**Background**

Stations and town squares are swept by hand or by ride-on machines, mostly at hours when staff are scarce. An operator of such sites wants a battery-powered sweeper that drives itself across paved plazas, among pedestrians, and returns to a dock. About 200 machines a year are planned.

**Goals**

- Sweep a path at least 1,000 mm wide, right up to kerbs, and survive grazing them.
- Pick up dust, damp leaves, drink cans and small bottles.
- Carry 50 kg of litter in at least 90 L, and at least 20 L of water to lay the dust.
- Work six hours on one charge and travel at 7 km/h.
- Climb ramps of 15° fully loaded.
- Let one person empty it without tools. Pulling the litter out full and putting the container back empty take no more than 200 N.

**Constraints**

- Length up to 1,800 mm, width and height up to 1,350 mm, to fit the service lifts and stores.
- Empty mass up to 320 kg.
- 48 V supply, 2,000 W peak.
- The existing docks have two charging probes, 120 mm apart and 730 mm above the ground. They reach 100 mm out from the dock's stop face, spring back by up to 60 mm and meet the machine's tail.
- Outdoor use in rain, from 0 to 40 °C.
- It must stop when a person enters its path or touches it, and when a stop button is pressed, without relying on software. A bump at 0.5 m/s must not damage it.
- Build cost up to €15,000, with tooling written off over 600 machines.

**Design reasoning**

**What the plaza loads**

I add up the groups as I lay them out: frame 111 kg, body 35, rear axle 44, battery 38, roller 27, steering 18, side brushes 26, equipment 28, hopper 21. That makes 348 kg. With 50 kg of litter and 25 kg of water the machine weighs 423 kg, or 4,150 N. For the front end I assume half of this on one wheel, 2,070 N, and a grip of 0.8, so 1,650 N sideways at the ground.

**Three wheels leave the corners to the brushes**

Sweeping to a kerb needs discs at the front corners. Mine are 480 mm over the bristles and 720 apart, so they span 1,200. Two front wheels would stand in the same place. Moving the brushes ahead of them adds 435 mm and gives a length of 2,142, over the limit. One steered wheel fits the 240 mm lane between the bristles, with two driven wheels behind.

The roof lidar stands on a short mast and reaches a height of 1,220. A mast at head height would see over pedestrians, but it breaks the height limit.

**Throwing the litter, not sucking it**

Suction that lifts cans needs about 25 m/s in a 150 × 150 duct. At 2,000 Pa and half efficiency that is 0.56 m³/s × 2,000 / 0.5 = 2.2 kW, more than the whole supply. A brush roller, 280 × 616, throws litter over itself into a rear drawer instead, and a 150 W blower only draws dust through a pleated filter.

The tunnel's roof rises at 28°, with a curved sheet in its knee so that damp leaves slide round. The middle of the front flap hangs on a porch 113 mm further forward. A 66 mm can is then past the flap before it touches the roller.

**Side brushes that press lightly and give way**

Each head weighs about 81 N. With all of that on the bristles, the drag is 0.5 × 81 N × 0.22 m = 8.9 N m, above the gearmotor's 6. A tension spring across the parallel links pulls with 114 N, of which 55 N acts upward. That leaves 26 N and 2.9 N m. An actuator lifts the head through a slotted clevis, so the brush floats on the ground.

At a kerb the head swings in by 18°. This moves the disc's edge from 480 to 452 from the centre line, inside the body's 455.

**A roller that hangs on its stop**

A motor in line with the roller has 98 mm between the arm and the body's side, and the 800 W motor is 190 long. So it sits inboard, above and ahead of the roller, and drives it through a 20:90 toothed belt at 667 rpm.

Resting with its whole weight, the roller would draw an estimated 490 W, still to be tested, and the battery would last about five hours. It therefore hangs on the actuator's pin, which the controller trims to about 200 W, and it is free to ride up over bumps. Even if all of the unit's 27 kg but the 5.5 kg motor sat at the roller's axle, lifting would take 211 N × 205 / 89 mm = 486 N at the top of the travel, against 500 rated.

**Driving and steering**

A bought 800 W transaxle gives 29 N m a wheel rated and 85 peak. On the level the machine needs about 2 % of its weight, 83 N, and the rated torque gives 331. A full machine on 15° needs (1,071 + 83) N × 0.175 m = 202 N m, and the axle peaks at 170.

Turning the front wheel on the spot takes about 2,070 N × 0.8 × 0.024 m = 40 N m. The 200 W servo, with its planetary head and an 18:72 gear pair, gives 43 rated and 110 peak. At peak the teeth carry 1,530 N, about 160 MPa in C45 steel.

Two taper roller bearings hold the stem. Side grip bends it with 1,650 N × 0.356 m = 590 N m, or 222 MPa in 30 mm of C45, which yields at about 305. Fatigue at the notch of the bearing's shoulder has to be worked out; if it governs, the stem and its bearings must grow. 

**A drawer that walks out on its own wheels**

A full hopper weighs 71 kg, too much to lift out. It runs on small rollers along two runners, whose ramps set it down on its castors. The load's centre can lie 260 mm behind the axle and the castors are at 230, so two more rollers at 335 keep it from tipping. The runners press it against its top seal only at the end of the way in.

**Steel below, moulded skin above**

Ten injection moulds for the large body parts, at roughly €100,000 each, would add about €1,700 to each of 600 machines. Rotomoulds cost about a tenth of that, so the skins are HDPE. The process asks for generous radii and gives loose sizes, so the fascia is shimmed.

HDPE also grows: 461 mm × 0.0002 × 20 K = 1.8 mm, and the side panels' wide holes allow 2. That is used up at 42 °C, and the sun heats a panel beyond it, so longer slots under wider flanges must replace them. Only the small vent bezels, 800 a year, are injection moulded. The nose surround and visor are printed.

The frame, tunnel and hopper are S235 sheet and tube, laser cut or sawn, folded, welded and powder coated; only the hopper's handle is stainless. Wheel hubs, brush hubs and the steering gears are turned from C45, bearing housings and roller hubs from aluminium, castors from acetal. Rubber flaps are die cut. Motors, actuators, bearings, battery, sensors and drivers are bought.

**Power, stops and cables**

A shift averages 160 W for driving, 200 roller, 70 side brushes, 90 blower and 85 electronics: 605 W. Six hours take 3.6 kWh of the pack's 4.6.

A safety relay takes in the stop button, two bumper edges, two corner scanners, a tail sensor and the hopper's switch. It removes torque from all five drivers directly, then opens two contactors.

Cables leave the sealed box through glands and hang in loops at the moving arms. The traction cable crosses the litter stream in a steel tube. The stop and sonar leads plug into sockets, so that the shell can come off.

**Building and servicing it**

The welded frame takes the flaps, rear axle, roller, steering and side brushes, then the deck equipment, the lower body, the shell, the hopper and last the hood and side covers. The roller comes out to the left, once the lower door, the chamber cover with its skirt, the idler plate on its two bolts and the arch plate are off. With the hopper out, four bolts drop the filter into its bay.

**Check against the brief**

- Sweeping width: to be tested. The bristles span 1,200 mm, but the discs lean 4° forward, so only their front arcs touch the ground. For 1,000 mm the tips have to bend by about 3 mm.
- Size: met, 1,707 × 1,200 × 1,220.
- Empty mass: missed, 348 kg against 320. The welded frame is the place to save. It must become aluminium: 1.5 times as thick, it weighs 57 kg, and the machine 294. The changes below must fit into the 26 kg left; strength and cost have to be worked out.
- Litter: to be tested. I count about 94 L: 80 in the bin and half of the snout's 28, since litter slopes down to its open front. That half is a guess; if a filling trial gives less than 90, the bin must grow. With 50 kg, each rear roller carries about 350 N.
- Water: met, 25 L.
- Six hours: to be tested. By calculation they take 79 % of the pack.
- Speed: met, 8 km/h.
- Ramp: missed. Full, it climbs about 12°; empty, 15° takes 166 of the 170 N m. Where a ramp starts abruptly, the hopper's rearmost rollers, 30 mm above the ground and 335 behind the axle, touch down at about 5°. The axle must peak well above 202 N m, and the hopper's wheels must fold up to clear 15°, here 335 × tan 15° = 90 mm. Its floor clears that ramp: the rear edge is 128 mm up and needs 455 × tan 15° = 122, and the flat part is 65 up and needs 232 × tan 15° = 62. The 3 mm left must cover tyre wear and sag, or the floor must rise too.
- Power: met. All drives at their rating draw 42 A, about 2,000 W. At full speed a steep climb would take up to 75 A, or 3,600 W, so the controller caps the draw at 2,000 W by climbing more slowly. The stronger axle must bear its torque for that longer climb.
- Emptying: the empty hopper needs about 80 N up the ramps, plus the seals; to be tested. So is the pull on the full one: it rolls down the ramps, and on paving 200 N allow a resistance of 29 % of its weight.
- Dock: met. The contacts lie 55 mm ahead of the tail buffers, so the probes are pressed in by 45.
- Dust, cans, bottles, damp leaves, kerbs, rain and temperature: to be tested.
- Stopping for people: missed for touch at the flanks and tail, else to be tested. Only the bumper senses touch; the flanks rely on the scanners, and the tail on its own sensor. The bumper doesn't cover a full-speed hit, which depends on the scanners. Their field is set to outreach the stopping distance, once that is measured. Flanks and tail need safety edges too, the flanks' above kerb height. The tail's edge belongs on the hopper, with a plug that parts as the drawer comes out; only in the dock is it muted, and squashed level with the buffers.
- Bump at 0.5 m/s: to be tested. Its 53 J, taken up over 20 mm by an edge 25 deep, would mean about 2,700 N. A bracket would then see about 110 MPa, but at the end of the lower bar, 200 mm outside a bracket, 540 N m would bend the 32 × 2.5 tube with 340 MPa, above its yield. So the edges are of foam, 100 mm deep, and 50 high so that they don't fold. They give 80 mm: 660 N and 83 MPa on average, about twice that at the end of the squash, against a yield of 235. The foam's force curve must show that it takes up all 53 J even where a post strikes only its end, or it must be deeper. The tail has only 20 mm buffers, so its new edge must be sized for the same bump. The lower bar lies 150 mm up. Its edge, 125 up and 402 ahead of the front axle, passes a 15° ramp, 402 × tan 15° = 108 mm, by 17.
- Cost: not costed. Rotomoulding, flat laser-cut parts and bought drives serve it, but parts, assembly and tooling have to be priced against the €15,000 before release.

A rubbing roller and a hazard stay open. In a 10 mm hollow a new roller passes the tunnel's front wall by only 2 mm, and its bristles brush the ends of the flap's screws. Studs welded to the wall's outside must replace these and their nuts. A full hopper leans 2.5° backward on its rear rollers once it is out. With 335 − 260 = 75 mm to tipping, those rollers must unfold further back, level with the castors.

**What keeps it off the plaza**

The aluminium frame, the stronger axle, the hopper's folding wheels, the panels' slots, the flap's studs and the safety edges on flanks and tail aren't in the model that follows, and its release waits for all of them.

design.py (build123d, millimetres) builds the pieces and their assembly, and ends with product, the parts list, where each made piece names the folder of its shop programs. Its other words: bodies: what moves as one, the first standing still; joins: how the copies of a body hold; joints: a tree, each at 0 in the pose drawn; stops: copies that meet at the end of a range; loops: pins that close a linkage; couples: gears, screws, belts and cables; rolls: how it runs on the floor; springs: their two ends; cables: drawn only; order: each copy with the way it comes from, and how far; show: about six seconds of the product at work; along: threaded on before the wire is fixed; carries: the load of its use; yearly: how many are made in a year; spec: the ratings, loads, sizes and flows of such a product; drives: what moves each axis; tools: tool points with their payload. Part 1 of 6:

FILE: design.py
"""Driverless plaza sweeper, 1710 x 1200 x 1220. The nose points to -x, the left side is -y; the origin is on the floor under the rear axle."""
import contextlib
import functools
import math

from build123d import *


# ---- Stock
THIN, SHEET, DECK_T, PLATE, THICK = 1.52, 3.04, 4.76, 6.35, 7.94
TUBE, TUBE_H, TUBE_WALL, TUBE_R = 40, 30, 3, 6
RUBBER, BEND_R = 3, {THIN: 2, SHEET: 4}
PRESS = 0.03  # interference of taper cups, bushes and dowels; cones and ball bearings take half of it
WELD_NUTS = {4: (9, 3.5, 6), 5: (10, 4, 7), 6: (11, 5, 8), 8: (14, 6.5, 10.5)}  # DIN 929: across flats, height, hole in the sheet
RIVET_NUTS = {4: (6, 9, 1, 11), 6: (9, 13, 1.5, 16.5)}  # hole, head, its height, length as set
CLINCH_NUTS = {3: (4.2, 6.3, 1.5), 4: (5.4, 7.9, 2)}  # hole, body, height
SHELL_WALL, SKIN, COVE = 5, 4, 2  # rotomoulded walls, single and double, and the radius that the melt leaves in their corners

# ---- Main lines
BELT = 483  # top of the deck, where the shell stands
RAIL_TOP = BELT - DECK_T
RAIL_LOW = RAIL_TOP - TUBE_H
FRAME_Y = 340  # outside of the rails
PLATE_Y = FRAME_Y + PLATE  # outside of the side plates
FRAME_FRONT, FRAME_REAR = -955, 350
SEAM = 3  # gap between covers

# ---- Upper body
NOSE_R, TAIL_R, NOSE_CORNER, TAIL_CORNER = 1300, 3000, 170, 60  # radii in plan
BODY_Y, SIDE_LEAN, WAIST, UPPER_LEAN = 440, 0.025, 770, 0.23  # half width at the belt; the flank leans in more above the waist
WALL_ROWS = [(BELT, -996, 389), (540, -993, 399), (598, -982, 409), (655, -963, 414), (713, -940, 415), (WAIST, -917, 413)]  # z, nose, tail
TOP_ROW = (1000, -835, 388)
ROOF_ROWS = [(-1060, 702, 690), (-960, 779, 750), (-860, 842, 797), (-750, 894, 829), (-640, 929, 861), (-520, 957, 890), (-390, 971, 908), (-240, 975, 914), (-90, 974, 912), (60, 963, 902), (200, 945, 885), (330, 917, 855), (440, 885, 820)]  # x, crown, side crease
CROWN_Y, CREASE_Y, CROWN_DROP, CROWN_R, EDGE_R = 230, 400, 5, 120, 16
HOOD_REAR, SHELL_EDGE, HOOD_THICK, HOOD_FLAT, HOOD_LOW = -346, -335, 34, 925, 797
HOOD_SEAM = [(-712, HOOD_LOW, 60), (-560, 872, 600), (-385, 890, 300)]
LAMP_Z, LAMP_H, LAMP_END, LAMP_DEEP, VISOR_Y = 766, 25, -744, 40, 100
COVER_LINE = [(161, 440), (161, 672, 25), (84, 784, 25), (-120, 800, 1200), (-480, 800, 600), (-656, 722, 15), (-1100, 722), (-1100, 440)]  # x, z
COVER_END = [(-205, 440), (-205, 530, 200), (-252, 722, 30), (-385, 722), (-385, 900), (-520, 900), (-520, 440)]  # y, z
COVER_Y, COVER_X = 400, -878  # inner faces of a side cover
RECESS = 5
RIBS = [(526, 576, -582, -548), (617, 668, -296, -262)]  # z from, z to, rear end below and above
RIB_END_Y = 290
BROW_RECESS = [(-590, 701, 6), (-235, 701, 6), (-190, 755, 6), (-450, 755, 330)]
BADGE_RECESS = [(-520, 526, 6), (-286, 526, 6), (-248, 575, 6), (-484, 575, 6)]
CHEVRON_X, CHEVRON_Z, CHEVRON_PITCH = -245, 640, 138  # tip of the first
CHEVRON_H, CHEVRON_W, CHEVRON_SWEEP, CHEVRON_RIM, CHEVRON_T = 113, 102, 77, 24, 9
MESH_T = 1.9  # stiff enough to be tumbled
GATE_AT, GATE_POST, GATE_DIMPLE = (15, 0), 5, (6, 1.5)  # a bezel is gated on a post behind its tip; the scar stands in a dimple of the cover: half width, depth
BLISTER, BLISTER_R, BLISTER_H = ((165, 770), (206, 703)), 42, 22
FLANK_SONAR, FLANK_SONAR_SIZE = (227, 606), (58, 94)
SIDE_CAMERA = (-228, 853)
OVAL_Z, OVAL_W, OVAL_H = 598, 216, 212
FLOOR_FRONT, FLOOR_REAR, FLOOR_Y = -915, 310, 392  # opening in the shell's floor
TONGUE_X, TONGUE_Y, SHELL_PITCH = 364, 200, 160  # the deck's tongue behind the frame, under the shell's tail
SHELL_FRONT, SHELL_REAR = [(FRAME_FRONT + TUBE / 2, s * SHELL_PITCH) for s in (-1, 1)], [(TONGUE_X, k * SHELL_PITCH) for k in (-1, 0, 1)]  # screws from below
POD_R, POD_H, POD_BLEND = 60, 52, 12
REAR_POD, FRONT_POD, FRONT_POD_TURN = (296, 495, 520), (-968, -490, 252), 250  # under the middle of each tip
MAST_X, TURRET_Z, TURRET_AF, TURRET_NECK, TURRET_TOP, MAST_HOLE = -236, 982, 194, 160, 1145, 128
LIDAR_D, HEIGHT, LIDAR_PCD = 92, 1220, 106
STEM_HOLE = 16.5  # cameras and sonars have an M16 stem
STOP_AT, LOCK_X, REAR_CAMERA_Z, CHARGE_AT = (285, 300), -825, 830, (60, 730)  # rear camera and charging contacts
KEY_AT, FILLER_AT, FILLER_D = (220, 842), (-220, 842), 45  # y, z in the tail
TAIL_SENSOR_Z, TAIL_SENSOR_PEG = 600, (22, 4)  # it looks over the hopper down to the ground; its locating peg: from the stem, across
HINGE_X, HINGE_Z, HINGE_Y = (HOOD_REAR + SHELL_EDGE) / 2, 966, 150
LEAF_X, LEAF_PITCH, STAY_X, STAY_PITCH = -378, 34, -443, 30  # screws of the hinges and of the struts' brackets
HOOD_NUTS = [(x, s * HINGE_Y + d) for s in (-1, 1) for k in (-0.5, 0.5) for x, d in ((LEAF_X, k * LEAF_PITCH), (STAY_X + k * STAY_PITCH, 0))]

# ---- Lower body
LOWER_Y, DOOR_Y, SILL_Z, FASCIA_SEAM, DOOR_SEAM = 455, PLATE_Y + 80, 412, -757, -206
FASCIA_ROWS = [(190, -1060, 452), (432, -1060, 452), (462, -1046, 452), (BELT, -1012, 446)]  # z, nose, half width
FASCIA_ARCH = [(-740, 378), (-825, 378, 60), (-905, 235), (-905, 100), (-740, 100)]
FASCIA_FACET = (398, 26)  # under the oval: where it starts, and its lean
NUMBER_PLATE, NUMBER_PLATE_Z = (220, 76, 1), 342
ARCH_R, LIP_R, LIP_H = 186, 224, 10
PANEL_RECESS, PANEL_RECESS_DEEP = [(-104, 300, 12), (145, 255, 12), (333, 420, 9), (-104, 420, 12)], 7  # over the wheel; it leaves a rim along the sloping edge
PANEL_LINE = [(FASCIA_SEAM + SEAM, BELT), (FASCIA_SEAM + SEAM, SILL_Z), (DOOR_SEAM, SILL_Z, 35), (DOOR_SEAM, 112), (-120, 112), (60, 270), (200, 270, 25), (430, 472), (430, BELT)]
DOOR_LINE = [(FASCIA_SEAM + SEAM, SILL_Z - SEAM), (FASCIA_SEAM + SEAM, 376), (-684, 322, 40), (-606, 120, 70), (DOOR_SEAM - SEAM, 120, 6), (DOOR_SEAM - SEAM, SILL_Z - SEAM, 32)]
DOOR_RECESSES = [[(-520, 380, 6), (-256, 160, 8), (-256, 380, 22)], [(-720, 267, 6), (-456, 267, 6), (-517, 321, 20), (-720, 321, 6)], [(-680, 169, 6), (-343, 169, 6), (-412, 223, 20), (-680, 223, 6)]]
SKIRT_SCREWS, SKIRT_SCREW_Z = (-502, -408, -327, -250), 122
STRIPE_X, STRIPE_Z, STRIPE_H, REFLECTOR_T, STRIPE_SCREWS = (-710, 214), 444, 33, 3, (-670, -260, 175)
PANEL_SCREWS = [(-159, 394), (-159, 364), (-620, STRIPE_Z), (-430, STRIPE_Z), (120, STRIPE_Z)]  # the last three lie behind the reflector
FASCIA_SCREWS = [(-812, 445), (-812, 418)]
KNOB_AT = (-671, 383)
COVER_PEGS, COVER_HOLE = [(-316, 765), (140, 510)], 16  # a screw goes into each peg
PEG_BODY, PEG_TIP = 16, 8  # a cover lies between the peg's shoulder and a large washer
DOOR_PEGS, PEG_D = [(-262, 360), (-450, 175)], 10
COVER_SCREWS = [(228, 510), (262, 660)]  # y, z
GROMMET_HOLES, GROMMET_LIP, ACCESS_D = {PEG_D: 14, PEG_TIP: 12}, 2.5, 19  # by the grommet's bore
LIMITER, FREE_HOLE = (9, 18, 1.6), 13  # compression limiter: sleeve, flange, its thickness; in the wider hole a panel grows 2 each way with heat
SHIMS = 3  # a side, 0 to 6 as the moulding comes out
FASCIA_BACK, FASCIA_Y = FRAME_FRONT - DECK_T - RIVET_NUTS[6][2], PLATE_Y + SHIMS * THIN  # its inner faces
FASCIA_BRACKET_Y, FASCIA_BRACKET_W, FASCIA_BOLT_Z = 130, 50, (335, 415)  # two brackets on the frame's nose set its height and its pitch

# ---- Wheels
WHEEL_R, WHEEL_W, WHEEL_Y, RIM_R, WHEEL_PCD = 175, 92, 414, 96, 110
STEER_X, FRONT_R, FRONT_W = -830, 150, 80
AXLE_TUBE, AXLE_END, AXLE_BOLTS = 48, 368, [(x, z) for x in (-45, 45) for z in (-35, 35)]  # transaxle
AXLE_SHIMS, AXLE_FLANGE = 2, (120, 100, 14)  # a side, 0 to 4 as the weldment comes out; the transaxle's flanges
AXLE_Y = FRAME_Y - AXLE_SHIMS * THIN
HUB_Y, HUB_L, HUB_FLANGE, HUB_BOSS, DISC_T = 375, 60, (35, 47), 66, 5

# ---- Frame
CROSS_X = (FRAME_FRONT + TUBE / 2, -685, -360, -190, FRAME_REAR - TUBE / 2)
HOOP_X, HOOP_TOP, MAST_D = COVER_PEGS[0][0], 917, 60
MAST_TOP = TURRET_TOP - SKIN - PLATE
TUNNEL_FRONT, TUNNEL_REAR, TUNNEL_KNEE, TUNNEL_LOW = -518, -201, 280, 100  # inner faces
TUNNEL_SLOPE, DEFLECTOR = 28, (228, 20, 160, 20)  # the roof over the roller; the curved sheet in its knee: foot, lean there, radius, lap on the roof
FLAP_Z, FLAP_LOW, FLAP_SCREWS, CONDUIT_AT = 115, 6, (-285, -95, 95, 285), (330, 390)
FLAP_PITCH, FLAP_BOLTS, PORCH_Z = 113, 32, 140  # the front flap hangs in eight lengths, the middle ones round a porch
PORCH_X, PORCH_Y = TUNNEL_FRONT - SHEET - FLAP_PITCH, FLAP_PITCH - RUBBER
SEAL_LOW, SEAL_Z, SEAL_TOP, SEAL_SCREWS = 60, 73, 88, (-495, -450, -310, -225)  # inner skirts: lower edge of the steel, screws, top of the rubber
CABLE_X, CABLE_Y, CABLE_SLOT = -762, 178, (54, 78)  # cables drop through the deck here
HEAD_PLATE_Y, CONDUIT = 110, (20, 1.5, 160)  # diameter, wall, length
COVER_POSTS, POST_L = [(-392, 388), (-238, 380), (-226, 270)], 60
ARCH_SCREWS, SWING_SLOT = [(-420, 298), (-275, 272), (-222, 205)], (-11.5, 16.5, 96)  # the slot: from, to (degrees that the roller's arms swing), width
CHAMBER_Y = PLATE_Y + POST_L
GUTTER_X, GUTTER_Y, GUTTER_Z = -360, 370, (866, 884, 895)  # its front wall, its open ends; its floor and the tops of its walls

# ---- Bumper
BAR_D, BAR_WALL, BAR_R, BAR_END, BUMPER_TIP = 32, 2.5, 800, 64, -1232
BARS = {"upper": (275, 17.5), "lower": (150, 26)}  # height, half the angle of the bow
SAFETY_H, SAFETY_PROUD = 50, 100  # the pressure-sensitive edge on each bar; it gives 80 in a bump
BUMPER_Y, ARM_H, POST_X, POST_W = 200, 40, -953, (45, 78, 92)  # a bracket's arms, and its post: front edge; width at the foot, the neck and the head
BUMPER_BOLTS = [(-935, 426), (-935, 378), (-879, 426)]

# ---- Steering
CROWN_Z, FORK_W, STEM_PCD = 323, 92, 60  # top of the fork's crown, width inside
HEAD_Z, HEAD_D, HEAD_PCD, CONE_Z = (338, 452), 80, 104, 348
TAPER_W, TAPER_CUP = 17.25, 14  # bearing 30206
MODULE, GEAR_TEETH, PINION_TEETH, BACKLASH = 2, 72, 18, 0.12
SERVO_X = STEER_X + MODULE * (GEAR_TEETH + PINION_TEETH) / 2
GEAR_Z, GEAR_H, STEM_TOP, STOP_R, LOCK_ANGLE = 460, 16, 520, 56, 75
HUB_TOP, PILOT_BUSH, SERVO_PILOT = 490, (45, 50, 16, 58, 2.5), 50  # the gear's hub runs in a bush in the servo's plate, ISO 3547: bore, seat, length, flange, its thickness; the flange lies between plate and gear
GEAR_LIFT = STEM_TOP - HEAD_Z[1] + 3  # the gear comes in from the front with its stop pin, over the stem
HUB_WAY = (30, HUB_TOP + GEAR_LIFT + 3)  # half width and top of the bulkhead's notch that its hub passes
PLATE_BOLTS = [(x, y) for x in (-892, -725) for y in (-96, 96)]
MAGNET, MAGNET_CARRIER, MAGNET_SPIGOT = (8, 3), (14, 12), (8, 10)  # across, high: the encoder's magnet, its aluminium carrier, and the carrier's seat in the stem
MAGNET_TOP, ENCODER_H, ENCODER_GAP = STEM_TOP + MAGNET_CARRIER[1], 20, 2
BRIDGE_Y, BRIDGE_Z, BRIDGE_FOOT, SWITCH_Z = 72, MAGNET_TOP + ENCODER_GAP + ENCODER_H, (8, 94), 509
SWITCH_X = -STOP_R * math.cos(math.radians(LOCK_ANGLE))

# ---- Side brushes
BRUSH_X, BRUSH_Y, BRUSH_Z, BRUSH_TILT, BRUSH_R, BRUSH_DISC = -785, 360, 152, 4, 240, 120  # the gearbox's mounting face
GEARBOX, GEARBOX_H, GEARBOX_PCD, BRUSH_PCD = 90, 57, 104, 60
NOZZLE_AT, NOZZLE_Z, NOZZLE_DIP = (-38, -64), 20, 28  # it sprays over the disc and the bristles, onto the ground 60 ahead of them
LINK_X, LINK_Z, LINK_L, LINK_T, LINK_Y = -555, (192, 275), 150, 19.05, 305  # fixed pivots
LIFT_TOP, LIFT_PIN, LIFT_Y, LIFT_RANGE = (-690, 422), (-770, 184), 260, (-25, 45)  # down as the bristles wear, up for travel
BRUSH_FLOAT, ROLLER_FLOAT, CLEVIS, FLOAT_SLOT = 20, 16, 23.6, 10.4  # free travel of an actuator's lower pin; the gap between its two lugs
SWING_AT, SWING_IN, SWING_BUSH, SWING_BOSS = (92, 0), 18, (16, 22, 16, 28, 3), (32, 6.1, 33.8)  # the head swings in; bush: bore, seat, length, flange, its thickness; boss: across, foot, length
SWING_POST, SPRING_POST, SPRING_Z, SPRING = (140, -30), (140, 42), 27, (2, 21, 13, 66)  # wire, across, coils, free length over the hooks; wound without initial tension
RELIEF = (2.8, 26, 26, 124)  # likewise: across the links it carries two thirds of the head's weight, and the bristles press with the rest
POST_D, HOOK_PLAY = 10, 0.02  # the swing spring's posts are shoulder screws
SPOOL, SPOOL_GROOVE, SPOOL_Y = (12.2, 20, 20), (16, 4, 6), LINK_Y - 39.8  # for its hooks: bore, across, long; the groove's root, width and place; the inner end

# ---- Roller
ROLLER_AT, ROLLER_R, ROLLER_L, CORE_D = (-370, 140), 140, 616, 80
PIVOT, PIVOT_D, SHAFT_WALL, BLOCK_Y, BLOCK_W, BLOCK_BOLTS = (-555, 237), 25, 4, 205, 30, 22
BLOCK_PLAY, BLOCK_SLEEVE, SHUTTER_R, FELT = 0.5, (12, 1.5), (72, 56, 52), {"drive": 3, "idler": 9}  # round the coated shaft and along it; the felts that shut the swing slots
ARM_Y, LEVER_Y, LEVER_PIN, ROLLER_RANGE = 349, 170, (-646, 191), (-20, 26)  # the roller rises by 54 for travel, and is let down by 10 into hollows and by 25 more as it wears; worn, it stays 10 from the front wall
BELT_PITCH, PULLEY_TEETH, BELT_CENTRES, BELT_ANGLE, BELT_Y = 5, (20, 90), 269.2, 129, 376  # HTD 5M, 825 long
CARTRIDGE_PCD, MOTOR_PCD, IDLER_PITCH, ROLLER_HUB_L = 75, 80, 34, 37
GUARD_LINE, GUARD_POSTS, GUARD_H = [(-80, -33), (-27, -86), (299, -27), (299, 27), (-27, 86), (-80, 33)], (110, 205), 35  # along the belt from the roller, and across it

# ---- Hopper
HOPPER_Y, FLANGE_Y, HOPPER_TOP, HOPPER_MOUTH, HOPPER_PULL = 317, 335, 435, -191, 600
HOPPER_LINE = [(HOPPER_MOUTH, 268), (82, 268), (82, 65), (232, 65), (455, 128), (455, 383), (408, HOPPER_TOP), (315, HOPPER_TOP)]
MOUTH_TOP = HOPPER_TOP - 22
CASTOR_AT, CASTOR_D, CASTOR_W = (230, 78), 105, 26.5
HANDLE_X, HANDLE_Y, HANDLE_Z, HANDLE_D, HANDLE_WALL, HANDLE_R = 426, 180, (330, 484), 16, 1.5, 32
TOP_SEAL_T, MOUTH_SEAL_T = 18, 10  # foam, squeezed by a good quarter
LATCH_AT, LATCH_Z, LATCH_TRAVEL, TAIL_Y, REFLECTOR_Z, BUFFER_Z = (398, -300), 460, 12, 270, 304, 171
GUIDE_D, GUIDE_W = 30, 17
GUIDES = {"front": (-120, 412), "rear": (268, 402), "floor": (100, CASTOR_AT[1] - (CASTOR_D - GUIDE_D) / 2)}  # small rollers on each side
KEEL_Y, KEEL_ROLLER = 80, (335, 45)  # two more under the sloping floor, behind any load's centre of mass; 4.5 higher than the castors, to clear the foot of a ramp
STOP_POST_Y, OVERTRAVEL, FORK_PLAY, FORK_MOUTH = 327, 1.5, 0.8, 22  # the posts that stop the hopper, and the fork in the latch's lug that centres the left one
RUNNER_T, RUNNER_H, RUNNER_RAMP = 15.88, 18, (80, 32)  # length and fall of the ramp at its end
INTERLOCK_X, INTERLOCK_Y, INTERLOCK, INTERLOCK_PITCH, INTERLOCK_SEAT = 371, 80, (25, 40, 18), 28, 11.5  # the hopper's switch and its tag

# ---- On the deck
BATTERY_X, BATTERY_SIZE, BATTERY_BOLTS = -550, (250, 540, 190), [(x, y) for x in (-90, 90) for y in (-284, 284)]
BRIDGE_TOP, MOUNT_H = BELT + 198, 20
BOX_X, BOX_SIZE, BOX_MOUNTS = -557, (286, 640, 80), [(x, y) for x in (-655, -445) for y in (-258, 258)]
BOX_Z = BRIDGE_TOP + MOUNT_H + SHEET  # inside of its floor
LID_Z, GLAND_Z = BOX_Z + BOX_SIZE[2], 764
BOX_WALL, LID_SEAL = BOX_SIZE[2] - 4, (12, 6)  # the pillars leave 4 under the lid for a foam seal of 6
UNITS = {  # width, length over the feet, height; places on the box's floor
    "Main driver": ((88, 150, 45), [(-645, 160), (-645, 0)]),
    "Safety relay": ((45, 110, 45), [(-645, -170)]),
    "Fuse block": ((60, 110, 40), [(-553, 256)]),
    "Contactor": ((55, 80, 45), [(-553, 157), (-553, 73)]),
    "Small driver": ((55, 110, 35), [(-553, -26), (-553, -140), (-553, -254)]),
    "Converter 24 V": ((74, 100, 32), [(-463, 185)]),
    "Converter 12 V": ((74, 100, 32), [(-463, 75)]),
}
LID_UNITS = {"Computer": ((140, 210, 60), [(-560, -10)]), "Router": ((90, 130, 32), [(-560, 190)])}
BOARD_AT, BOARD_SIZE, BOARD_T, BOARD_HOLES, BOARD_LIFT = (-466, -110), (84, 200), 1.6, [(x, y) for x in (-37, 37) for y in (-95, -53, 23, 95)], 10
BOARD_PLUGS = {"supply": (-14, 88), "stop": (10, 88), "CAN": (-32, 62), "steering sensors": (-32, 40), "right lift": (-32, 5), "left lift": (-32, -35), "roller lift": (-32, -72),
               "pump": (33, 70), "shaker": (33, 40), "right lamp": (33, 5), "left lamp": (33, -30), "sonars": (33, -70), "blower": (8, -90)}
GLANDS = {  # wall, place along it, thread
    "traction": ("front", 205, 20), "roller": ("front", 168, 20), "right brush": ("front", 130, 16), "right lift": ("front", 96, 16), "pump": ("front", 62, 16), "steering": ("front", 28, 16),
    "steering sensors": ("front", -60, 16), "left brush": ("front", -128, 16), "left lift": ("front", -162, 16), "roller lift": ("front", -196, 16), "left lamp": ("front", -292, 16), "right lamp": ("front", 292, 16),
    "edges": ("front", -230, 16), "front field": ("front", -94, 16), "brake": ("front", -26, 16),
    "battery": ("right", BOX_X, 20), "blower": ("rear", 110, 16), "blower speed": ("rear", 75, 16), "shaker": ("rear", 40, 16), "computer": ("rear", -30, 16), "data": ("rear", -65, 16),
    "stop": ("rear", 222, 16), "key": ("rear", 292, 16), "rear field": ("rear", 188, 16), "hopper": ("rear", 5, 16), "sonars": ("rear", -110, 16), "tail field": ("rear", -190, 16),
}
SOCKETS, SOCKET_L, PLUG_L = ("stop", "key", "rear field", "hopper", "tail field", "sonars"), 16, 34  # M12 sockets in place of glands, so that the shell unplugs
TANK_X, TANK_SIZE, TANK_R, FILLER_Y, OUTLET_Z, STRAP_Y, STRAP = -296, (174, 596, 270), 18, -250, 30, SHELL_PITCH, (25, 3)
STRAP_FOOT, STRAP_R, STRAP_GAP = CROSS_X[3] - TANK_X, 4, (3.5, 7)  # room beside the tank and over it
PAD_L, PADS = 120, {"top": 10, "side": 5, "end": 16}  # foam in the straps and on the hoop's posts takes up the tank's scatter and swelling
TANK_NECK, ELBOW = 22, (55, 21)  # the elbow's tail: reach and height
FILTER_X, FILTER_SIZE, FILTER_RIM, PLENUM_H = 50, (430, 540), 20, 85
PLEATS, PLEAT_Z, PLEAT_T = 40, (6, 82), 12
FILTER_POST_H, FILTER_POSTS, RETAINER_BOLTS = 95, *([(x, y) for x in (-u, u) for y in (-286, 286)] for u in (190, 105))
BLOWER_X, BLOWER_PCD, SHAKER_X, SHAKER_PITCH, PUMP_AT, PUMP_PITCH = -100, 150, 20, 70, (-790, 262), 110
COMB_SIZE, COMB_MOUNTS, COMB_GLAND, TOOTH = (360, 270), [(x, y) for x in (-162, 162) for y in (-110, 110)], 105, (22, 0.3)  # a tooth's depth between two pleats, and its play
PLENUM_Z = BELT + FILTER_POST_H + SHEET + PLENUM_H  # inside of its lid

# ---- Nose and hood
NOSE_SPACER, NOSE_SCREWS = 50, [(y, z) for y in (-80, 80) for z in (565, 650)]
GRILLE_X = COVER_X - NOSE_SPACER
EYE_Z, SPEAKER_Z, NOSE_PITCH = 645, 580, 36
BROW_SCREWS, LAMP_SCREWS, BUMPER_AT = (-893, 30, 80), [(-886, 150), (-800, 378)], (-765, 400)  # x, y
STRUT_Y, STRUT_TOP, STRUT_FOOT, HOOD_OPEN, CAM_DEEP = 178, (STAY_X, 901), (HOOP_X, 790), 45, 50
HOOD_SEAL = (10, 8)


# ================================================================ Sketch helpers
MIN_Z = (Align.CENTER, Align.CENTER, Align.MIN)
X, Y, Z = Vector(1, 0, 0), Vector(0, 1, 0), Vector(0, 0, 1)


def sin(a):
    return math.sin(math.radians(a))


def cos(a):
    return math.cos(math.radians(a))


def ring_of(d, count, start=0):
    """Points on a pitch circle."""
    return [(d / 2 * cos(start + 360 * k / count), d / 2 * sin(start + 360 * k / count)) for k in range(count)]


def corners(points, grow=0.0):
    """Start, middle and end of each corner of a closed outline (u, v, radius), moved outward by grow. A sharp corner is one point."""
    p = [Vector(*q[:2]) for q in points]
    hand = math.copysign(1, sum(a.cross(b).Z for a, b in zip(p, p[1:] + p[:1])))
    out = []
    for k, q in enumerate(points):
        a, b = (p[k] - p[k - 1]).normalized(), (p[(k + 1) % len(p)] - p[k]).normalized()
        turn = math.atan2(a.cross(b).Z, a.dot(b)) * hand
        away = (a + b).normalized().cross(Z) * hand
        tip = p[k] + away * (grow / math.cos(turn / 2))
        r = (q[2] if len(q) > 2 else 0) + math.copysign(1, turn) * grow
        reach = r * abs(math.tan(turn / 2))
        out.append([tip - a * reach, tip - away * math.copysign(r / math.cos(turn / 2) - r, turn), tip + b * reach] if r > 0.01 else [tip])
    return out


def outline(points, grow=0.0):
    """A face of straight sides and rounded corners."""
    ends = corners(points, grow)
    edges = []
    for c, after in zip(ends, ends[1:] + ends[:1]):
        if len(c) == 3:
            edges.append(Edge.make_three_point_arc(*c))
        if (after[0] - c[-1]).length > 1e-6:
            edges.append(Edge.make_line(c[-1], after[0]))
    face = Face(Wire(edges))
    return face if face.normal_at().Z > 0 else Face(Wire([e.reversed() for e in edges[::-1]]))


def moved_in(points, by, r):
    """The same outline further in, with new corner radii."""
    return [(c[0].X, c[0].Y, r) for c in corners([(p[0], p[1], -2 * abs(by)) for p in points], -by)]


def rect(u0, u1, v0, v1, r=0):
    return [(u0, v0, r), (u1, v0, r), (u1, v1, r), (u0, v1, r)]


def slot(a, b, r):
    """The outline of a slot between two centres."""
    a, b = Vector(*a), Vector(*b)
    u = (b - a).normalized() * r
    v = Z.cross(u)
    return [(q.X, q.Y, r) for q in (a - u - v, b + u - v, b + u + v, a - u + v)]


def prism(points, plane, start, end, grow=0.0):
    """An outline drawn on a plane, from start to end along its normal."""
    return Solid.extrude(plane.offset(start) * outline(points, grow), plane.z_dir * (end - start))


def block(x0, x1, y0, y1, z0, z1):
    return prism(rect(x0, x1, y0, y1), Plane.XY, z0, z1)


def pocket(points, plane, depth, wall=0.0, over=2):
    """A recess with sides at 45 degrees; with wall, what the moulding's inside sees of it."""
    return Solid.make_loft([plane.offset(-d) * outline(points, wall * math.sqrt(2) - d).outer_wire() for d in (wall - over, depth + wall)], ruled=True)


def drill(holes):
    """Takes holes (mouth, direction, diameter, depth) out of the piece being built."""
    add([Solid.make_cylinder(d / 2, depth, Plane(tuple(at), z_dir=tuple(way))) for at, way, d, depth in holes], mode=Mode.SUBTRACT)


def rim_of(faces):
    """The edges round a patch of faces."""
    edges = [e for f in faces for e in f.edges()]
    return [e for e in edges if sum(e.is_same(other) for other in edges) == 1]


def meet(body, start, way):
    """Where a line first meets a body, and the outward normal there."""
    return min(body.find_intersection_points(Axis(start, way)), key=lambda hit: (hit[0] - Vector(start)).length)


def other_hand(shape):
    with BuildPart() as part:
        add(shape)
        mirror(about=Plane.XZ, mode=Mode.REPLACE)
    return part.part


def flip(holes):
    """The same holes on the other side of the machine."""
    return [((at[0], -at[1], at[2]), (way[0], -way[1], way[2]), d, depth) for at, way, d, depth in ((tuple(h[0]), tuple(h[1]), *h[2:]) for h in holes)]


def shape(points, grow=0.0):
    """Draws an outline in the sketch being built."""
    add(outline(points, grow))


def window(*outlines):
    add([outline(points) for points in outlines], mode=Mode.SUBTRACT)


def holes(points, d):
    with Locations(*points):
        Circle(d / 2, mode=Mode.SUBTRACT)


def discs(*circles):
    """Draws the band that goes round circles (u, v, radius), listed counter-clockwise."""
    edges, ends = [], []
    for (u0, v0, r0), (u1, v1, r1) in zip(circles, circles[1:] + circles[:1]):
        ends.append(math.degrees(math.atan2(v1 - v0, u1 - u0) - math.acos((r0 - r1) / math.hypot(u1 - u0, v1 - v0))))
        edges.append(Edge.make_line(*[(u + r * cos(ends[-1]), v + r * sin(ends[-1])) for u, v, r in ((u0, v0, r0), (u1, v1, r1))]))
    for (u, v, r), start, end in zip(circles, ends[-1:] + ends, ends):
        edges.append(Edge.make_three_point_arc(*[(u + r * cos(a), v + r * sin(a)) for a in (start, start + (end - start) % 360 / 2, end)]))
    face = Face(Wire(edges))
    add(face if face.normal_at().Z > 0 else -face)


def strip(points, t, r=None):
    """The section of a bent strip: one face follows the points, and the metal lies to their left."""
    r, p = r or BEND_R[t], [Vector(*q) for q in points]
    ways = [(b - a).normalized() for a, b in zip(p, p[1:])]
    near, far = [], []
    for q, a, b in zip(p, ways[:1] + ways, ways + ways[-1:]):
        turn, left = a.cross(b).Z, Z.cross(a + b) * (t / (1 + a.dot(b)))
        radii = (0, 0) if abs(turn) < 1e-6 else (r + t, r) if turn > 0 else (r, r + t)
        near.append((q.X, q.Y, radii[0]))
        far.append(((q + left).X, (q + left).Y, radii[1]))
    return near + far[::-1]


def turned(*points, mode=Mode.ADD):
    """Revolves a section about z. Its corners are (diameter, z) or (diameter, z, chamfer)."""
    p, line = [Vector(q[0] / 2, 0, q[1]) for q in points], []
    for k, q in enumerate(points):
        line += [p[k] + (p[n % len(p)] - p[k]).normalized() * q[2] for n in (k - 1, k + 1)] if len(q) > 2 else [p[k]]
    revolve(Face(Wire.make_polygon(line)), Axis.Z, mode=mode)


def rod(d, start, end, mode=Mode.ADD):
    """A cylinder between two points."""
    way = Vector(end) - Vector(start)
    add(Solid.make_cylinder(d / 2, way.length, Plane(tuple(start), z_dir=way)), mode=mode)


def hexagon(across, z0, z1, mode=Mode.ADD):
    add(prism(ring_of(across / cos(30), 6), Plane.XY, z0, z1), mode=mode)


KEYS = {14: (5, 3, 2.3), 15: (5, 3, 2.3), 20: (6, 3.5, 2.8), 25: (8, 4, 3.3)}  # DIN 6885: shaft: width, depth in the shaft, depth in the hub


def keyway(d, z0, z1):
    """A hub's keyway, toward +x."""
    w, _, deep = KEYS[d]
    add(block(0, d / 2 + deep, -w / 2, w / 2, z0, z1), mode=Mode.SUBTRACT)


def key_seat(d, z0, z1, mode=Mode.SUBTRACT):
    """A shaft's key seat, or the key that a bought shaft comes with."""
    w, deep, high = KEYS[d]
    add(prism(slot((0, z0 + w / 2), (0, z1 - w / 2), w / 2), Plane.YZ, d / 2 - deep, d / 2 + high - 0.3), mode=mode)


def along(at, way, x=None):
    """A place whose z axis points along way."""
    return Plane(tuple(at), x_dir=x, z_dir=tuple(way)).location


def shifted(points, u, v=0):
    return [(p[0] + u, p[1] + v, *p[2:]) for p in points]


# ================================================================ The skin. Each body is drawn for wall = 0 (outside) and for its moulded wall (the room inside).
def flank_y(z):
    return BODY_Y - SIDE_LEAN * (min(z, WAIST) - BELT) - UPPER_LEAN * max(z - WAIST, 0)


FLANK = Plane((0, -flank_y(0), 0), x_dir=(1, 0, 0), z_dir=(0, -1, SIDE_LEAN))  # the flat left flank
LOWER = Plane.XZ.offset(LOWER_Y)  # the left face of the lower body


def plan(z, nose, side, tail, inset=0.0):
    """The outline from above: bowed nose and tail, straight flanks, round corners."""
    edges, ends = [], []
    for x, way, bow, r in ((nose, -1, NOSE_R - inset, NOSE_CORNER - inset), (tail, 1, TAIL_R - inset, TAIL_CORNER - inset)):
        centre, a = x - way * bow, math.asin((side - r) / (bow - r))
        cx = centre + way * (bow - r) * math.cos(a)
        on = lambda t, s: (cx + way * r * math.cos(t), s * (side - r + r * math.sin(t)), z)
        edges.append(Edge.make_three_point_arc(on(a, -way), (x, 0, z), on(a, way)))
        edges += [Edge.make_three_point_arc(on(a, s), on(a / 2 + math.pi / 4, s), on(math.pi / 2, s)) for s in (-1, 1)]
        ends.append(cx)
    return Wire(edges + [Edge.make_line((ends[0], s * side, z), (ends[1], s * side, z)) for s in (-1, 1)])


def wall_at(z):
    """Nose and tail of the upper body at a height, with their slopes."""
    rows = WALL_ROWS + [TOP_ROW]
    a, b = next((a, b) for a, b in zip(rows, rows[1:]) if z <= b[0])
    slopes = [(b[k] - a[k]) / (b[0] - a[0]) for k in (1, 2)]
    return a[1] + slopes[0] * (z - a[0]), a[2] + slopes[1] * (z - a[0]), *slopes


def wall_plan(z, inset=0.0):
    nose, tail, nose_slope, tail_slope = wall_at(z)
    lean = UPPER_LEAN if z > WAIST else SIDE_LEAN
    return plan(z, nose + inset * math.hypot(1, nose_slope), flank_y(z) - inset * math.hypot(1, lean), tail - inset * math.hypot(1, tail_slope), inset)


@functools.cache
def walls(wall):
    with BuildPart() as body:
        loft([Face(wall_plan(row[0], wall)) for row in WALL_ROWS])
        loft([Face(wall_plan(z, wall)) for z in (WAIST, TOP_ROW[0])], ruled=True)
    return body.part


@functools.cache
def roof(wall, drop=0):
    """A flat crown with a sloping facet on each side, wider and longer than the body."""
    sections = []
    for k, (x, crown, crease) in enumerate(ROOF_ROWS):
        a, b = ROOF_ROWS[max(k - 1, 0)], ROOF_ROWS[min(k + 1, len(ROOF_ROWS) - 1)]
        fall = (crown - CROWN_DROP - crease) / (CREASE_Y - CROWN_Y)
        top = crown - drop - wall * math.hypot(1, (b[1] - a[1]) / (b[0] - a[0]))
        side = crease - drop - wall * math.hypot(1, (b[2] - a[2]) / (b[0] - a[0]), fall) - 80 * fall
        knee = top - CROWN_DROP
        points = [(-480, 400), (480, 400), (480, side), (CROWN_Y, knee, CROWN_R), (0, top + 0.5, 3000), (-CROWN_Y, knee, CROWN_R), (-480, side)]
        sections.append(Plane.YZ.offset(x) * outline(points))
    with BuildPart() as body:
        loft(sections)
    return body.part


@functools.cache
def upper_body(wall):
    with BuildPart() as body:
        add(walls(wall))
        add(roof(wall), mode=Mode.INTERSECT)
        fillet(rim_of([f for f in body.faces() if f.center().Z > WAIST and f.normal_at().Z > 0.7]), EDGE_R - wall)
        if wall:
            split(bisect_by=Plane.XY.offset(BELT + wall))
            fillet(body.faces().sort_by(Axis.Z)[0].edges(), 2 * COVE + 0.4)
    return body.part


def pod(wall, at, turn, rise, under=0):
    """A scanner pod: a round tip that sweeps up into the body behind it. It points along turn."""
    root = -160
    with BuildPart() as body:
        add(prism([(root, -POD_R), (POD_R, -POD_R, POD_R), (POD_R, POD_R, POD_R), (root, POD_R)], Plane.XY, wall - under, 300, -wall))
        add(prism([(80, -100), (80, POD_H - 6), (-40, POD_H + 8, 80), (root - 10, rise), (root - 10, -100)], Plane.XZ, -100, 100, -wall), mode=Mode.INTERSECT)
        rim = rim_of([f for f in body.faces() if f.normal_at().Z > 0.2])
        fillet([e for e in rim if e.center().X > root + 10], 16 - wall)
        if not under:
            fillet([e for e in body.faces().sort_by(Axis.Z)[0].edges() if e.center().X > root + 10], 9 - wall * 0.8)
    return Location(at, (0, 0, turn)) * body.part


def blend(radius):
    """Rounds the edges where the body just added runs into the piece."""
    part = BuildPart._get_context()
    fillet([e for e in part.edges(Select.NEW) if e.length > 0.5], radius)


def ease(radius, where=lambda edge: True):
    """Rounds the square outside edges of the body being built."""
    body, sides, edges = BuildPart._get_context().part, {}, []
    for face in body.faces():
        for edge in face.edges():
            sides.setdefault(edge, []).append(face.normal_at(edge @ 0.5))
    for edge, (a, *b) in sides.items():
        if b and a.get_angle(b[0]) > 60 and where(edge) and not body.is_inside(edge @ 0.5 + (a - b[0]) * 0.2):
            edges.append(edge)
    fillet(edges, radius)


def blister(wall):
    low, rise = -16 - wall, BLISTER_H + 16
    with BuildPart() as body:
        add(prism(slot(*BLISTER, BLISTER_R), FLANK, low - 2, low + rise, -low - wall * math.sqrt(2)))
        chamfer([f for f in body.faces() if f.normal_at().dot(FLANK.z_dir) > 0.99][0].edges(), rise)
    return body.part


def blister_face():
    """The blister's forward slope, which carries a sonar."""
    a, b = (FLANK.from_local_coords(p) for p in BLISTER)
    along = (b - a).normalized()
    out = along.cross(FLANK.z_dir)
    return Plane((a + b) / 2 + out * (BLISTER_R - BLISTER_H / 2) + FLANK.z_dir * (BLISTER_H / 2), x_dir=along, z_dir=out + FLANK.z_dir)


def flank_sonar_line(grow):
    (x, z), (w, h) = FLANK_SONAR, FLANK_SONAR_SIZE
    return slot((x, z - (h - w) / 2), (x, z + (h - w) / 2), w / 2 + grow)


@functools.cache
def shell_body(wall):
    with BuildPart() as body:
        add(upper_body(wall))
        add(pod(wall, REAR_POD, 90, 270))
        blend(POD_BLEND + wall)
        add([blister(wall), blister(wall).mirror(Plane.XZ)])
        add(pocket(flank_sonar_line(6), FLANK, RECESS, wall), mode=Mode.SUBTRACT)
        if wall:
            fillet([e for e in body.edges(Select.LAST) if abs((e % 0.5).dot(FLANK.z_dir)) < 0.1], wall)
            foot = Solid.make_loft([FLANK.offset(h - wall) * outline(slot(*BLISTER, BLISTER_R), -1.1 - 2.4 * h).outer_wire() for h in (-1, 3)], ruled=True) & block(0, 400, -600, 0, BELT, WAIST - 2)
            add([foot, foot.mirror(Plane.XZ)])  # the melt breaks the edge round a blister's foot
    return body.part


def cover_room(grow):
    """All that lies within the left side cover's seam."""
    return prism(COVER_LINE, Plane.XZ, 100, 520, grow) & prism(COVER_END, Plane.YZ, -1100, 200, grow)


HOOD_OPENING = [(SHELL_EDGE, 1050), (-1100, 1050), (-1100, LAMP_Z - 2), (LAMP_END + 2, LAMP_Z - 2, 8), (LAMP_END + 2, HOOD_LOW - SEAM), *[(x + 1, z - SEAM, r) for x, z, r in HOOD_SEAM], (SHELL_EDGE, HOOD_SEAM[-1][1] - SEAM, 8)]
OVAL_LINE = [(-OVAL_W / 2 + 22, OVAL_Z - OVAL_H / 2, 45), (OVAL_W / 2 - 22, OVAL_Z - OVAL_H / 2, 45), (OVAL_W / 2 + 12, OVAL_Z + OVAL_H / 2, 96), (-OVAL_W / 2 - 12, OVAL_Z + OVAL_H / 2, 96)]
FLOOR_LINE = rect(FLOOR_FRONT, FLOOR_REAR, -FLOOR_Y, FLOOR_Y, 20)[1:3] + [(-790, FLOOR_Y, 20), (FLOOR_FRONT, 260, 20), (FLOOR_FRONT, -260, 20), (-790, -FLOOR_Y, 20)]


@functools.cache
def shell_seats():
    """Planes on the outside of the shell where a fitting goes through it."""
    body, slope = upper_body(0), blister_face()

    def on(start, way):
        at, out = meet(body, start, way)
        return Plane(at, z_dir=out)

    return {
        "cameras": [on((SIDE_CAMERA[0], s * 600, SIDE_CAMERA[1]), (0, -s, 0)) for s in (-1, 1)] + [on((600, 0, REAR_CAMERA_Z), (-1, 0, 0))],
        "sonars": [slope] + [Plane(*(Vector(v.X, -v.Y, v.Z) for v in (slope.origin, slope.x_dir, slope.z_dir)))],
        "flank": [Plane(FLANK.from_local_coords((*FLANK_SONAR, -RECESS)), FLANK.x_dir, FLANK.z_dir)],
        "contacts": [on((600, s * CHARGE_AT[0], CHARGE_AT[1]), (-1, 0, 0)) for s in (-1, 1)],
        "stop": [on((*STOP_AT, 1100), (0, 0, -1))],
        "key": [on((600, *KEY_AT), (-1, 0, 0))],
        "filler": [on((600, *FILLER_AT), (-1, 0, 0))],
        "tail": [on((600, 0, TAIL_SENSOR_Z), (-1, 0, 0))],
    }


def scanner_holes(at):
    return [((at[0] + u, at[1] + v, at[2]), (0, 0, 1), RIVET_NUTS[4][0], 9) for u, v in ring_of(64, 3, 90)] + [(at, (0, 0, 1), 12, 9)]


def shell_holes():
    sizes = {"stop": 22.5, "key": 22.5, "filler": FILLER_D}
    stems = [(p.origin + p.z_dir * 2, -p.z_dir, sizes.get(kind, STEM_HOLE), 10) for kind, planes in shell_seats().items() for p in planes]
    floor = [((x, y, BELT), (0, 0, 1), RIVET_NUTS[6][0], 9) for x, y in SHELL_FRONT + SHELL_REAR] + [((TONGUE_X, INTERLOCK_Y, BELT), (0, 0, 1), STEM_HOLE, 9)]
    pegs = [(p.from_local_coords((TAIL_SENSOR_PEG[0], 0, 2)), -p.z_dir, TAIL_SENSOR_PEG[1] + 0.5, 10) for p in shell_seats()["tail"]]
    return stems + pegs + scanner_holes(REAR_POD) + floor


def make_shell():
    with BuildPart() as shell:
        add(shell_body(0))
        add(shell_body(SHELL_WALL), mode=Mode.SUBTRACT)
        add(prism(FLOOR_LINE, Plane.XY, BELT - 5, BELT + 12), mode=Mode.SUBTRACT)
        add([cover_room(SEAM), cover_room(SEAM).mirror(Plane.XZ)], mode=Mode.SUBTRACT)
        add(prism(HOOD_OPENING, Plane.XZ, -600, 600), mode=Mode.SUBTRACT)
        add(prism(OVAL_LINE, Plane.YZ, -1100, -900, 2), mode=Mode.SUBTRACT)
        drill([((MAST_X, 0, 940), (0, 0, 1), MAST_HOLE, 60)] + shell_holes())
    return shell.part


HOOD_LINE = [(HOOD_REAR, 1050), (-1100, 1050), (-1100, HOOD_LOW), *HOOD_SEAM, (HOOD_REAR, HOOD_SEAM[-1][1])]


def under_hood(wall):
    return roof(-wall, HOOD_THICK) & block(-1100, 0, -500, 500, 700, HOOD_FLAT + wall)


@functools.cache
def hood_body(wall):
    with BuildPart() as body:
        add(upper_body(wall))
        add(prism(HOOD_LINE, Plane.XZ, -600, 600, -wall), mode=Mode.INTERSECT)
        add(under_hood(wall), mode=Mode.SUBTRACT)
        if wall:
            ease(COVE - 0.5)
    return body.part


@functools.cache
def lock_seat():
    at, out = meet(upper_body(0), (LOCK_X, 0, 1100), (0, 0, -1))
    return Plane(at, x_dir=(0, 1, 0), z_dir=(out.X, 0, out.Z))


def hood_holes():
    p = lock_seat()
    return [((x, y, HOOD_FLAT), (0, 0, 1), RIVET_NUTS[6][0], 9) for x, y in HOOD_NUTS] + [(p.origin + p.z_dir * 2, -p.z_dir, 19.5, 12), (p.origin - p.z_dir * 40, p.z_dir, 40, 22)]


def make_hood():
    with BuildPart() as hood:
        add(hood_body(0))
        add(hood_body(SKIN), mode=Mode.SUBTRACT)
        drill(hood_holes())
    return hood.part


def chevron(k=0, r=4):
    """The outline of a vent's bezel on the flank."""
    x, z, h, w, s = CHEVRON_X + k * CHEVRON_PITCH, CHEVRON_Z, CHEVRON_H, CHEVRON_W, CHEVRON_SWEEP
    return [(x, z, r), (x + s, z - h, r), (x + s + w, z - h, r), (x + w, z, r), (x + s + w, z + h, r), (x + s, z + h, r)]


def chevron_screws(k=0):
    x = CHEVRON_X + k * CHEVRON_PITCH + CHEVRON_SWEEP + CHEVRON_W / 2 - 9
    return [(x, CHEVRON_Z + s * (CHEVRON_H - 12)) for s in (-1, 1)]


def rib(z0, z1, low_end, high_end, wall):
    """A long recess that runs from the flank round the corner of the nose."""
    knee, out = RECESS - wall * math.tan(math.pi / 8), 3
    lift = -wall * wall_at((z0 + z1) / 2)[2] / 3
    rows = [(z0 + knee - RECESS - out, -out), (z0 + knee, RECESS), (z1 - knee, RECESS), (z1 - knee + RECESS + out, -out)]
    floor = Solid.make_loft([wall_plan(z + lift, wall + d) for z, d in rows], ruled=True)
    slant = (high_end - low_end) / (z1 - z0)
    rear = pocket([(-1300, z0 - 40, 60), (low_end - 40 * slant, z0 - 40, 30), (high_end + 40 * slant, z1 + 40, 30), (-1300, z1 + 40, 60)], FLANK, 12, wall, 8)
    x = wall_at((z0 + z1) / 2)[0] + RIB_END_Y ** 2 / (2 * NOSE_R)
    front = prism([(x - 40 * cos(28), -RIB_END_Y + 40 * sin(28)), (x + 240 * cos(28), -RIB_END_Y - 240 * sin(28)), (x + 240 * cos(28), -520), (x - 40 * cos(28), -520)], Plane.XY, 400, 800, wall)
    return ((rear + front) & block(-1100, 0, -500, -200, rows[0][0] + lift + 0.5, rows[-1][0] + lift - 0.5)) - floor


def behind_cover(wall):
    return prism([(COVER_X, 100), (COVER_X, -COVER_Y + 90, 40), (COVER_X + 90, -COVER_Y, 40), (300, -COVER_Y), (300, 100)], Plane.XY, 400, 900, wall)


@functools.cache
def cover_body(wall):
    with BuildPart() as body:
        add(walls(wall))
        add(cover_room(-wall), mode=Mode.INTERSECT)
        split(bisect_by=Plane.XY.offset(BELT + 1 + wall))
        add(behind_cover(wall), mode=Mode.SUBTRACT)
        for row in RIBS:
            add(rib(*row, wall), mode=Mode.SUBTRACT)
        add([pocket(line, FLANK, RECESS, wall) for line in (BROW_RECESS, BADGE_RECESS)], mode=Mode.SUBTRACT)
        add([vent(k, wall) for k in (0, 1)], mode=Mode.SUBTRACT)
        add([gate_dimple(k, wall) for k in (0, 1)], mode=Mode.SUBTRACT)
        if wall:
            ease(COVE - 0.4)
    return body.part


def vent(k, wall):
    return prism(vent_line(k), Plane.XZ, 380, 460, wall)


def gate_dimple(k, wall):
    half, deep = GATE_DIMPLE
    return pocket(shifted(rect(-half, half, -half, half, 4), CHEVRON_X + k * CHEVRON_PITCH + GATE_AT[0], CHEVRON_Z), FLANK, deep, wall)


def vent_line(k):
    return moved_in(chevron(k), CHEVRON_RIM, 7)

def cover_holes():
    found = [((x, -COVER_Y, z), (0, -1, 0), GROMMET_HOLES[PEG_TIP], 10) for x, z in COVER_PEGS] + [((x, -flank_y(z) - 1, z), (0, 1, 0), COVER_HOLE, 10) for x, z in COVER_PEGS]
    for y, z in COVER_SCREWS:
        at = meet(walls(0), (-1100, -y, z), (1, 0, 0))[0]
        found += [((COVER_X, -y, z), (-1, 0, 0), 8, 9), (at - X * 4, X, COVER_HOLE, 16)]
    for k in (0, 1):
        for p in chevron_screws(k):
            at = FLANK.from_local_coords(p)
            found += [(at, -FLANK.z_dir, 4, 8), (at - FLANK.z_dir * 44, FLANK.z_dir, 9, 24)]
    return found


@functools.cache
def make_side_cover_left():
    with BuildPart() as cover:
        add(cover_body(0))
        add(cover_body(SKIN), mode=Mode.SUBTRACT)
        drill(cover_holes())
    return cover.part


def make_side_cover_right():
    return other_hand(make_side_cover_left())


def fascia_notch(wall):
    """The room for the frame's nose."""
    return prism(rect(FASCIA_BACK, -600, -FASCIA_Y, FASCIA_Y, 18), Plane.XY, 100, 600, wall)


def arm_notches(wall):
    """Open at the bottom, for the bumper's upper arms"""
    top = BARS["upper"][0] + ARM_H / 2 + 7
    return [prism(rect(*sorted((s * (BUMPER_Y - 7), s * (BUMPER_Y + THICK + 7))), 200, top, 6), Plane.YZ, -1100, -900, wall) for s in (-1, 1)]


@functools.cache
def fascia_body(wall):
    with BuildPart() as body:
        sections, slopes = [], [(math.atan2(b[1] - a[1], b[0] - a[0]), (a[2] - b[2]) / (b[0] - a[0])) for a, b in zip(FASCIA_ROWS, FASCIA_ROWS[1:])]
        for k, (z, nose, side) in enumerate(FASCIA_ROWS):
            (a, lean), (b, _) = slopes[max(k - 1, 0)], slopes[min(k, len(slopes) - 1)]
            mitre = wall / math.cos((b - a) / 2)
            back, down = mitre * math.cos((a + b) / 2), mitre * math.sin((a + b) / 2)
            sections.append(Face(plan(z - down, nose + back, side + lean * down - wall * math.hypot(1, lean), -400, back)))
        loft(sections, ruled=True)
        add(pod(wall, FRONT_POD, FRONT_POD_TURN, 195, 24))
        blend(POD_BLEND + wall)
        add(block(-1200, FASCIA_SEAM - wall, -700, 700, FRONT_POD[2] + wall, BELT - 0.5 - wall), mode=Mode.INTERSECT)
        add([fascia_notch(wall), *arm_notches(wall)], mode=Mode.SUBTRACT)
        add(prism(FASCIA_ARCH, Plane.XZ, -600, 600, wall), mode=Mode.SUBTRACT)
        if wall:
            ease(COVE, lambda e: e.center().Z < BELT - 20 or abs(e.center().Y) < 420)
        foot, tilt = FASCIA_FACET
        split(bisect_by=Plane((FASCIA_ROWS[0][1], 0, foot), z_dir=(cos(tilt), 0, -sin(tilt))).offset(wall))
    return body.part


def through_screw(x, z, face_y, inner_y, d):
    """A wide hole in the outer wall, and the limiter's hole in the inner one."""
    return [((x, -face_y - 1, z), (0, 1, 0), ACCESS_D, 13), ((x, -inner_y, z), (0, -1, 0), d, 9)]


FASCIA_BOLTS = [(s * FASCIA_BRACKET_Y, z) for s in (-1, 1) for z in FASCIA_BOLT_Z]
FASCIA_CENTRE = Vector(FASCIA_ROWS[0][1] + NOSE_R, 0, NUMBER_PLATE_Z)  # of its bow


def number_plate_screws():
    """Their places on the fascia, and the way out."""
    w, h, _ = NUMBER_PLATE
    ways = [Vector(-math.sqrt(NOSE_R ** 2 - y ** 2), y, 0) / NOSE_R for y in (8 - w / 2, w / 2 - 8)]
    return [(FASCIA_CENTRE + way * NOSE_R + Z * s * (h / 2 - 8), way) for way in ways for s in (-1, 1)]


def fascia_holes():
    left = [h for x, z in FASCIA_SCREWS for h in through_screw(x, z, FASCIA_ROWS[1][2], FASCIA_Y, FREE_HOLE)]
    back = [((FASCIA_BACK, y, z), (-1, 0, 0), RIVET_NUTS[6][0], 9) for y, z in FASCIA_BOLTS] + [((FASCIA_BACK, -270, 400), (-1, 0, 0), 12, 10)]
    return left + flip(left) + back + scanner_holes(FRONT_POD) + [(at, -out, 2.4, 8) for at, out in number_plate_screws()]


def make_fascia():
    with BuildPart() as fascia:
        add(fascia_body(0))
        add(fascia_body(SKIN), mode=Mode.SUBTRACT)
        drill(fascia_holes())
    return fascia.part


AXLE = Plane((0, 0, WHEEL_R), x_dir=(1, 0, 0), z_dir=(0, -1, 0))


@functools.cache
def panel_body(wall):
    """Sill, wheel arch and rear quarter in one box section."""
    slope = wall * math.sqrt(2)
    with BuildPart() as body:
        add(prism([(x, z - 0.5 * (z == BELT), *r) for x, z, *r in PANEL_LINE], Plane.XZ, PLATE_Y + wall, LOWER_Y + LIP_H + 5, -wall))
        add(prism([(PLATE_Y - 9, 0), (LOWER_Y, 0), (LOWER_Y, BELT - 14), (LOWER_Y - 14, BELT), (PLATE_Y - 9, BELT + 9)], Plane((0, 0, 0), x_dir=(0, -1, 0), z_dir=(-1, 0, 0)), -500, 900, -wall), mode=Mode.INTERSECT)
        add(prism([(-900, -300), (-900, -LOWER_Y - 0.5), (400, -LOWER_Y - 0.5, 75), (412, -300)], Plane.XY, 0, 600, -wall), mode=Mode.INTERSECT)
        add(pocket(PANEL_RECESS, LOWER, PANEL_RECESS_DEEP, wall), mode=Mode.SUBTRACT)
        with BuildPart() as lip:
            add(Solid.make_cone(LIP_R + 12 - slope, LIP_R - LIP_H + wall - slope, 12 + LIP_H - wall, AXLE.offset(LOWER_Y - 12)))
            add(prism(PANEL_LINE, Plane.XZ, 400, 500, -wall), mode=Mode.INTERSECT)
            add(Solid.make_loft([Plane.XZ.offset(LOWER_Y + h) * outline(rect(-118 + h + slope, 400, 200, 500)).outer_wire() for h in (-13, LIP_H + 1)], ruled=True), mode=Mode.INTERSECT)
        add(Solid.make_cylinder(ARCH_R + wall, 200, AXLE.offset(300)), mode=Mode.SUBTRACT)
        if wall:
            ease(COVE)
    return body.part


def panel_holes():
    """The first two screws locate the panel; it slides under the others."""
    screws = [h for k, (x, z) in enumerate(PANEL_SCREWS) for h in through_screw(x, z, LOWER_Y, PLATE_Y, LIMITER[0] + 0.5 if k < 2 else FREE_HOLE)]
    return screws + [((x, -LOWER_Y, STRIPE_Z), (0, 1, 0), RIVET_NUTS[4][0], 9) for x in STRIPE_SCREWS]


@functools.cache
def make_side_panel_left():
    with BuildPart() as panel:
        add(panel_body(0))
        add(panel_body(SKIN), mode=Mode.SUBTRACT)
        drill(panel_holes())
    return panel.part


def make_side_panel_right():
    return other_hand(make_side_panel_left())


def door_notch(x, wall):
    """Clears a screw of the skirt."""
    return prism([(x - 34, 106), (x + 34, 106), (x + 14, 134, 6), (x - 14, 134, 6)], Plane.XZ, 400, 500, wall)


@functools.cache
def door_body(wall):
    with BuildPart() as body:
        add(prism(DOOR_LINE, Plane.XZ, DOOR_Y + wall, LOWER_Y - wall, -wall))
        if not wall:
            fillet(body.faces().sort_by(Axis.Y)[0].edges(), 4)
        add([pocket(line, LOWER, RECESS, wall) for line in DOOR_RECESSES], mode=Mode.SUBTRACT)
        add([door_notch(x, wall) for x in SKIRT_SCREWS[:3]], mode=Mode.SUBTRACT)
    return body.part


def door_holes():
    x, z = KNOB_AT
    return [((u, -DOOR_Y, v), (0, -1, 0), GROMMET_HOLES[PEG_D], 10) for u, v in DOOR_PEGS] + [((x, -LOWER_Y, z), (0, 1, 0), ACCESS_D, 11), ((x, -DOOR_Y, z), (0, -1, 0), 9, 9)]


@functools.cache
def make_lower_door_left():
    with BuildPart() as door:
        add(door_body(0))
        add(door_body(SKIN), mode=Mode.SUBTRACT)
        drill(door_holes())
    return door.part


def make_lower_door_right():
    return other_hand(make_lower_door_left())


@functools.cache
def turret_body(wall):
    """Eight flats, a sloping shoulder and a round neck; drawn about the mast."""
    shoulder = TURRET_TOP - 30
    flats = [(u, v, 22) for u, v in ring_of(TURRET_AF / cos(22.5), 8, 22.5)]
    with BuildPart() as body:
        loft([Plane.XY.offset(z) * outline(flats, -wall - (z - TURRET_Z) * 0.03) for z in (TURRET_Z + wall, shoulder)], ruled=True)
        with BuildSketch(Plane.XZ):
            r = TURRET_NECK / 2 - wall * math.sqrt(2)
            Polygon((0, TURRET_Z), (r + 60, TURRET_Z), (r + 60, shoulder - 60), (r - 5, shoulder + 5), (0, shoulder + 5), align=None)
        revolve(axis=Axis.Z, mode=Mode.INTERSECT)
        with Locations((0, 0, shoulder - 20)):
            Cylinder(TURRET_NECK / 2 - wall, TURRET_TOP - wall - shoulder + 20, align=MIN_Z)
        fillet(body.faces().sort_by(Axis.Z)[-1].edges(), 12 - wall)
    return body.part


def turret_holes():
    return [((u, v, TURRET_TOP), (0, 0, -1), 4.5, 8) for u, v in ring_of(LIDAR_PCD, 4, 45)] + [((0, 0, TURRET_TOP), (0, 0, -1), 24, 13)]


def make_turret():
    with BuildPart() as turret:
        add(turret_body(0))
        add(turret_body(SKIN), mode=Mode.SUBTRACT)
        drill(turret_holes() + [((0, 0, TURRET_Z), (0, 0, 1), MAST_HOLE, 8)])
    return turret.part


# ================================================================ Frame: one welded and powder-coated piece
def box_tube(length):
    """Along y, flat side up."""
    add(prism(rect(-TUBE / 2, TUBE / 2, -TUBE_H / 2, TUBE_H / 2, TUBE_R), Plane.XZ, -length / 2, length / 2))
    add(prism(rect(-TUBE / 2, TUBE / 2, -TUBE_H / 2, TUBE_H / 2, TUBE_R), Plane.XZ, -length / 2, length / 2, -TUBE_WALL), mode=Mode.SUBTRACT)


def make_rail():
    with BuildPart() as rail:
        box_tube(FRAME_REAR - FRAME_FRONT)
    return rail.part


MEMBER_HOLES = [((0, y, TUBE_H / 2), -Z, 14, TUBE_H) for y in (-STRAP_Y, 0, STRAP_Y)]  # vents, room for the deck's weld nuts, and the way to the shell's front screws


def make_cross_member():
    with BuildPart() as member:
        box_tube(2 * (FRAME_Y - TUBE))
        drill(MEMBER_HOLES)
    return member.part


POST_H = HOOP_TOP - TUBE_H - BELT
POST_HOLES = [((0, z - BELT - POST_H / 2, TUBE_H / 2), -Z, d, TUBE_H) for z, d in ((COVER_PEGS[0][1], PEG_D + 0.2), (STRUT_FOOT[1], 14))]  # the peg's, and the way to the strut's screw
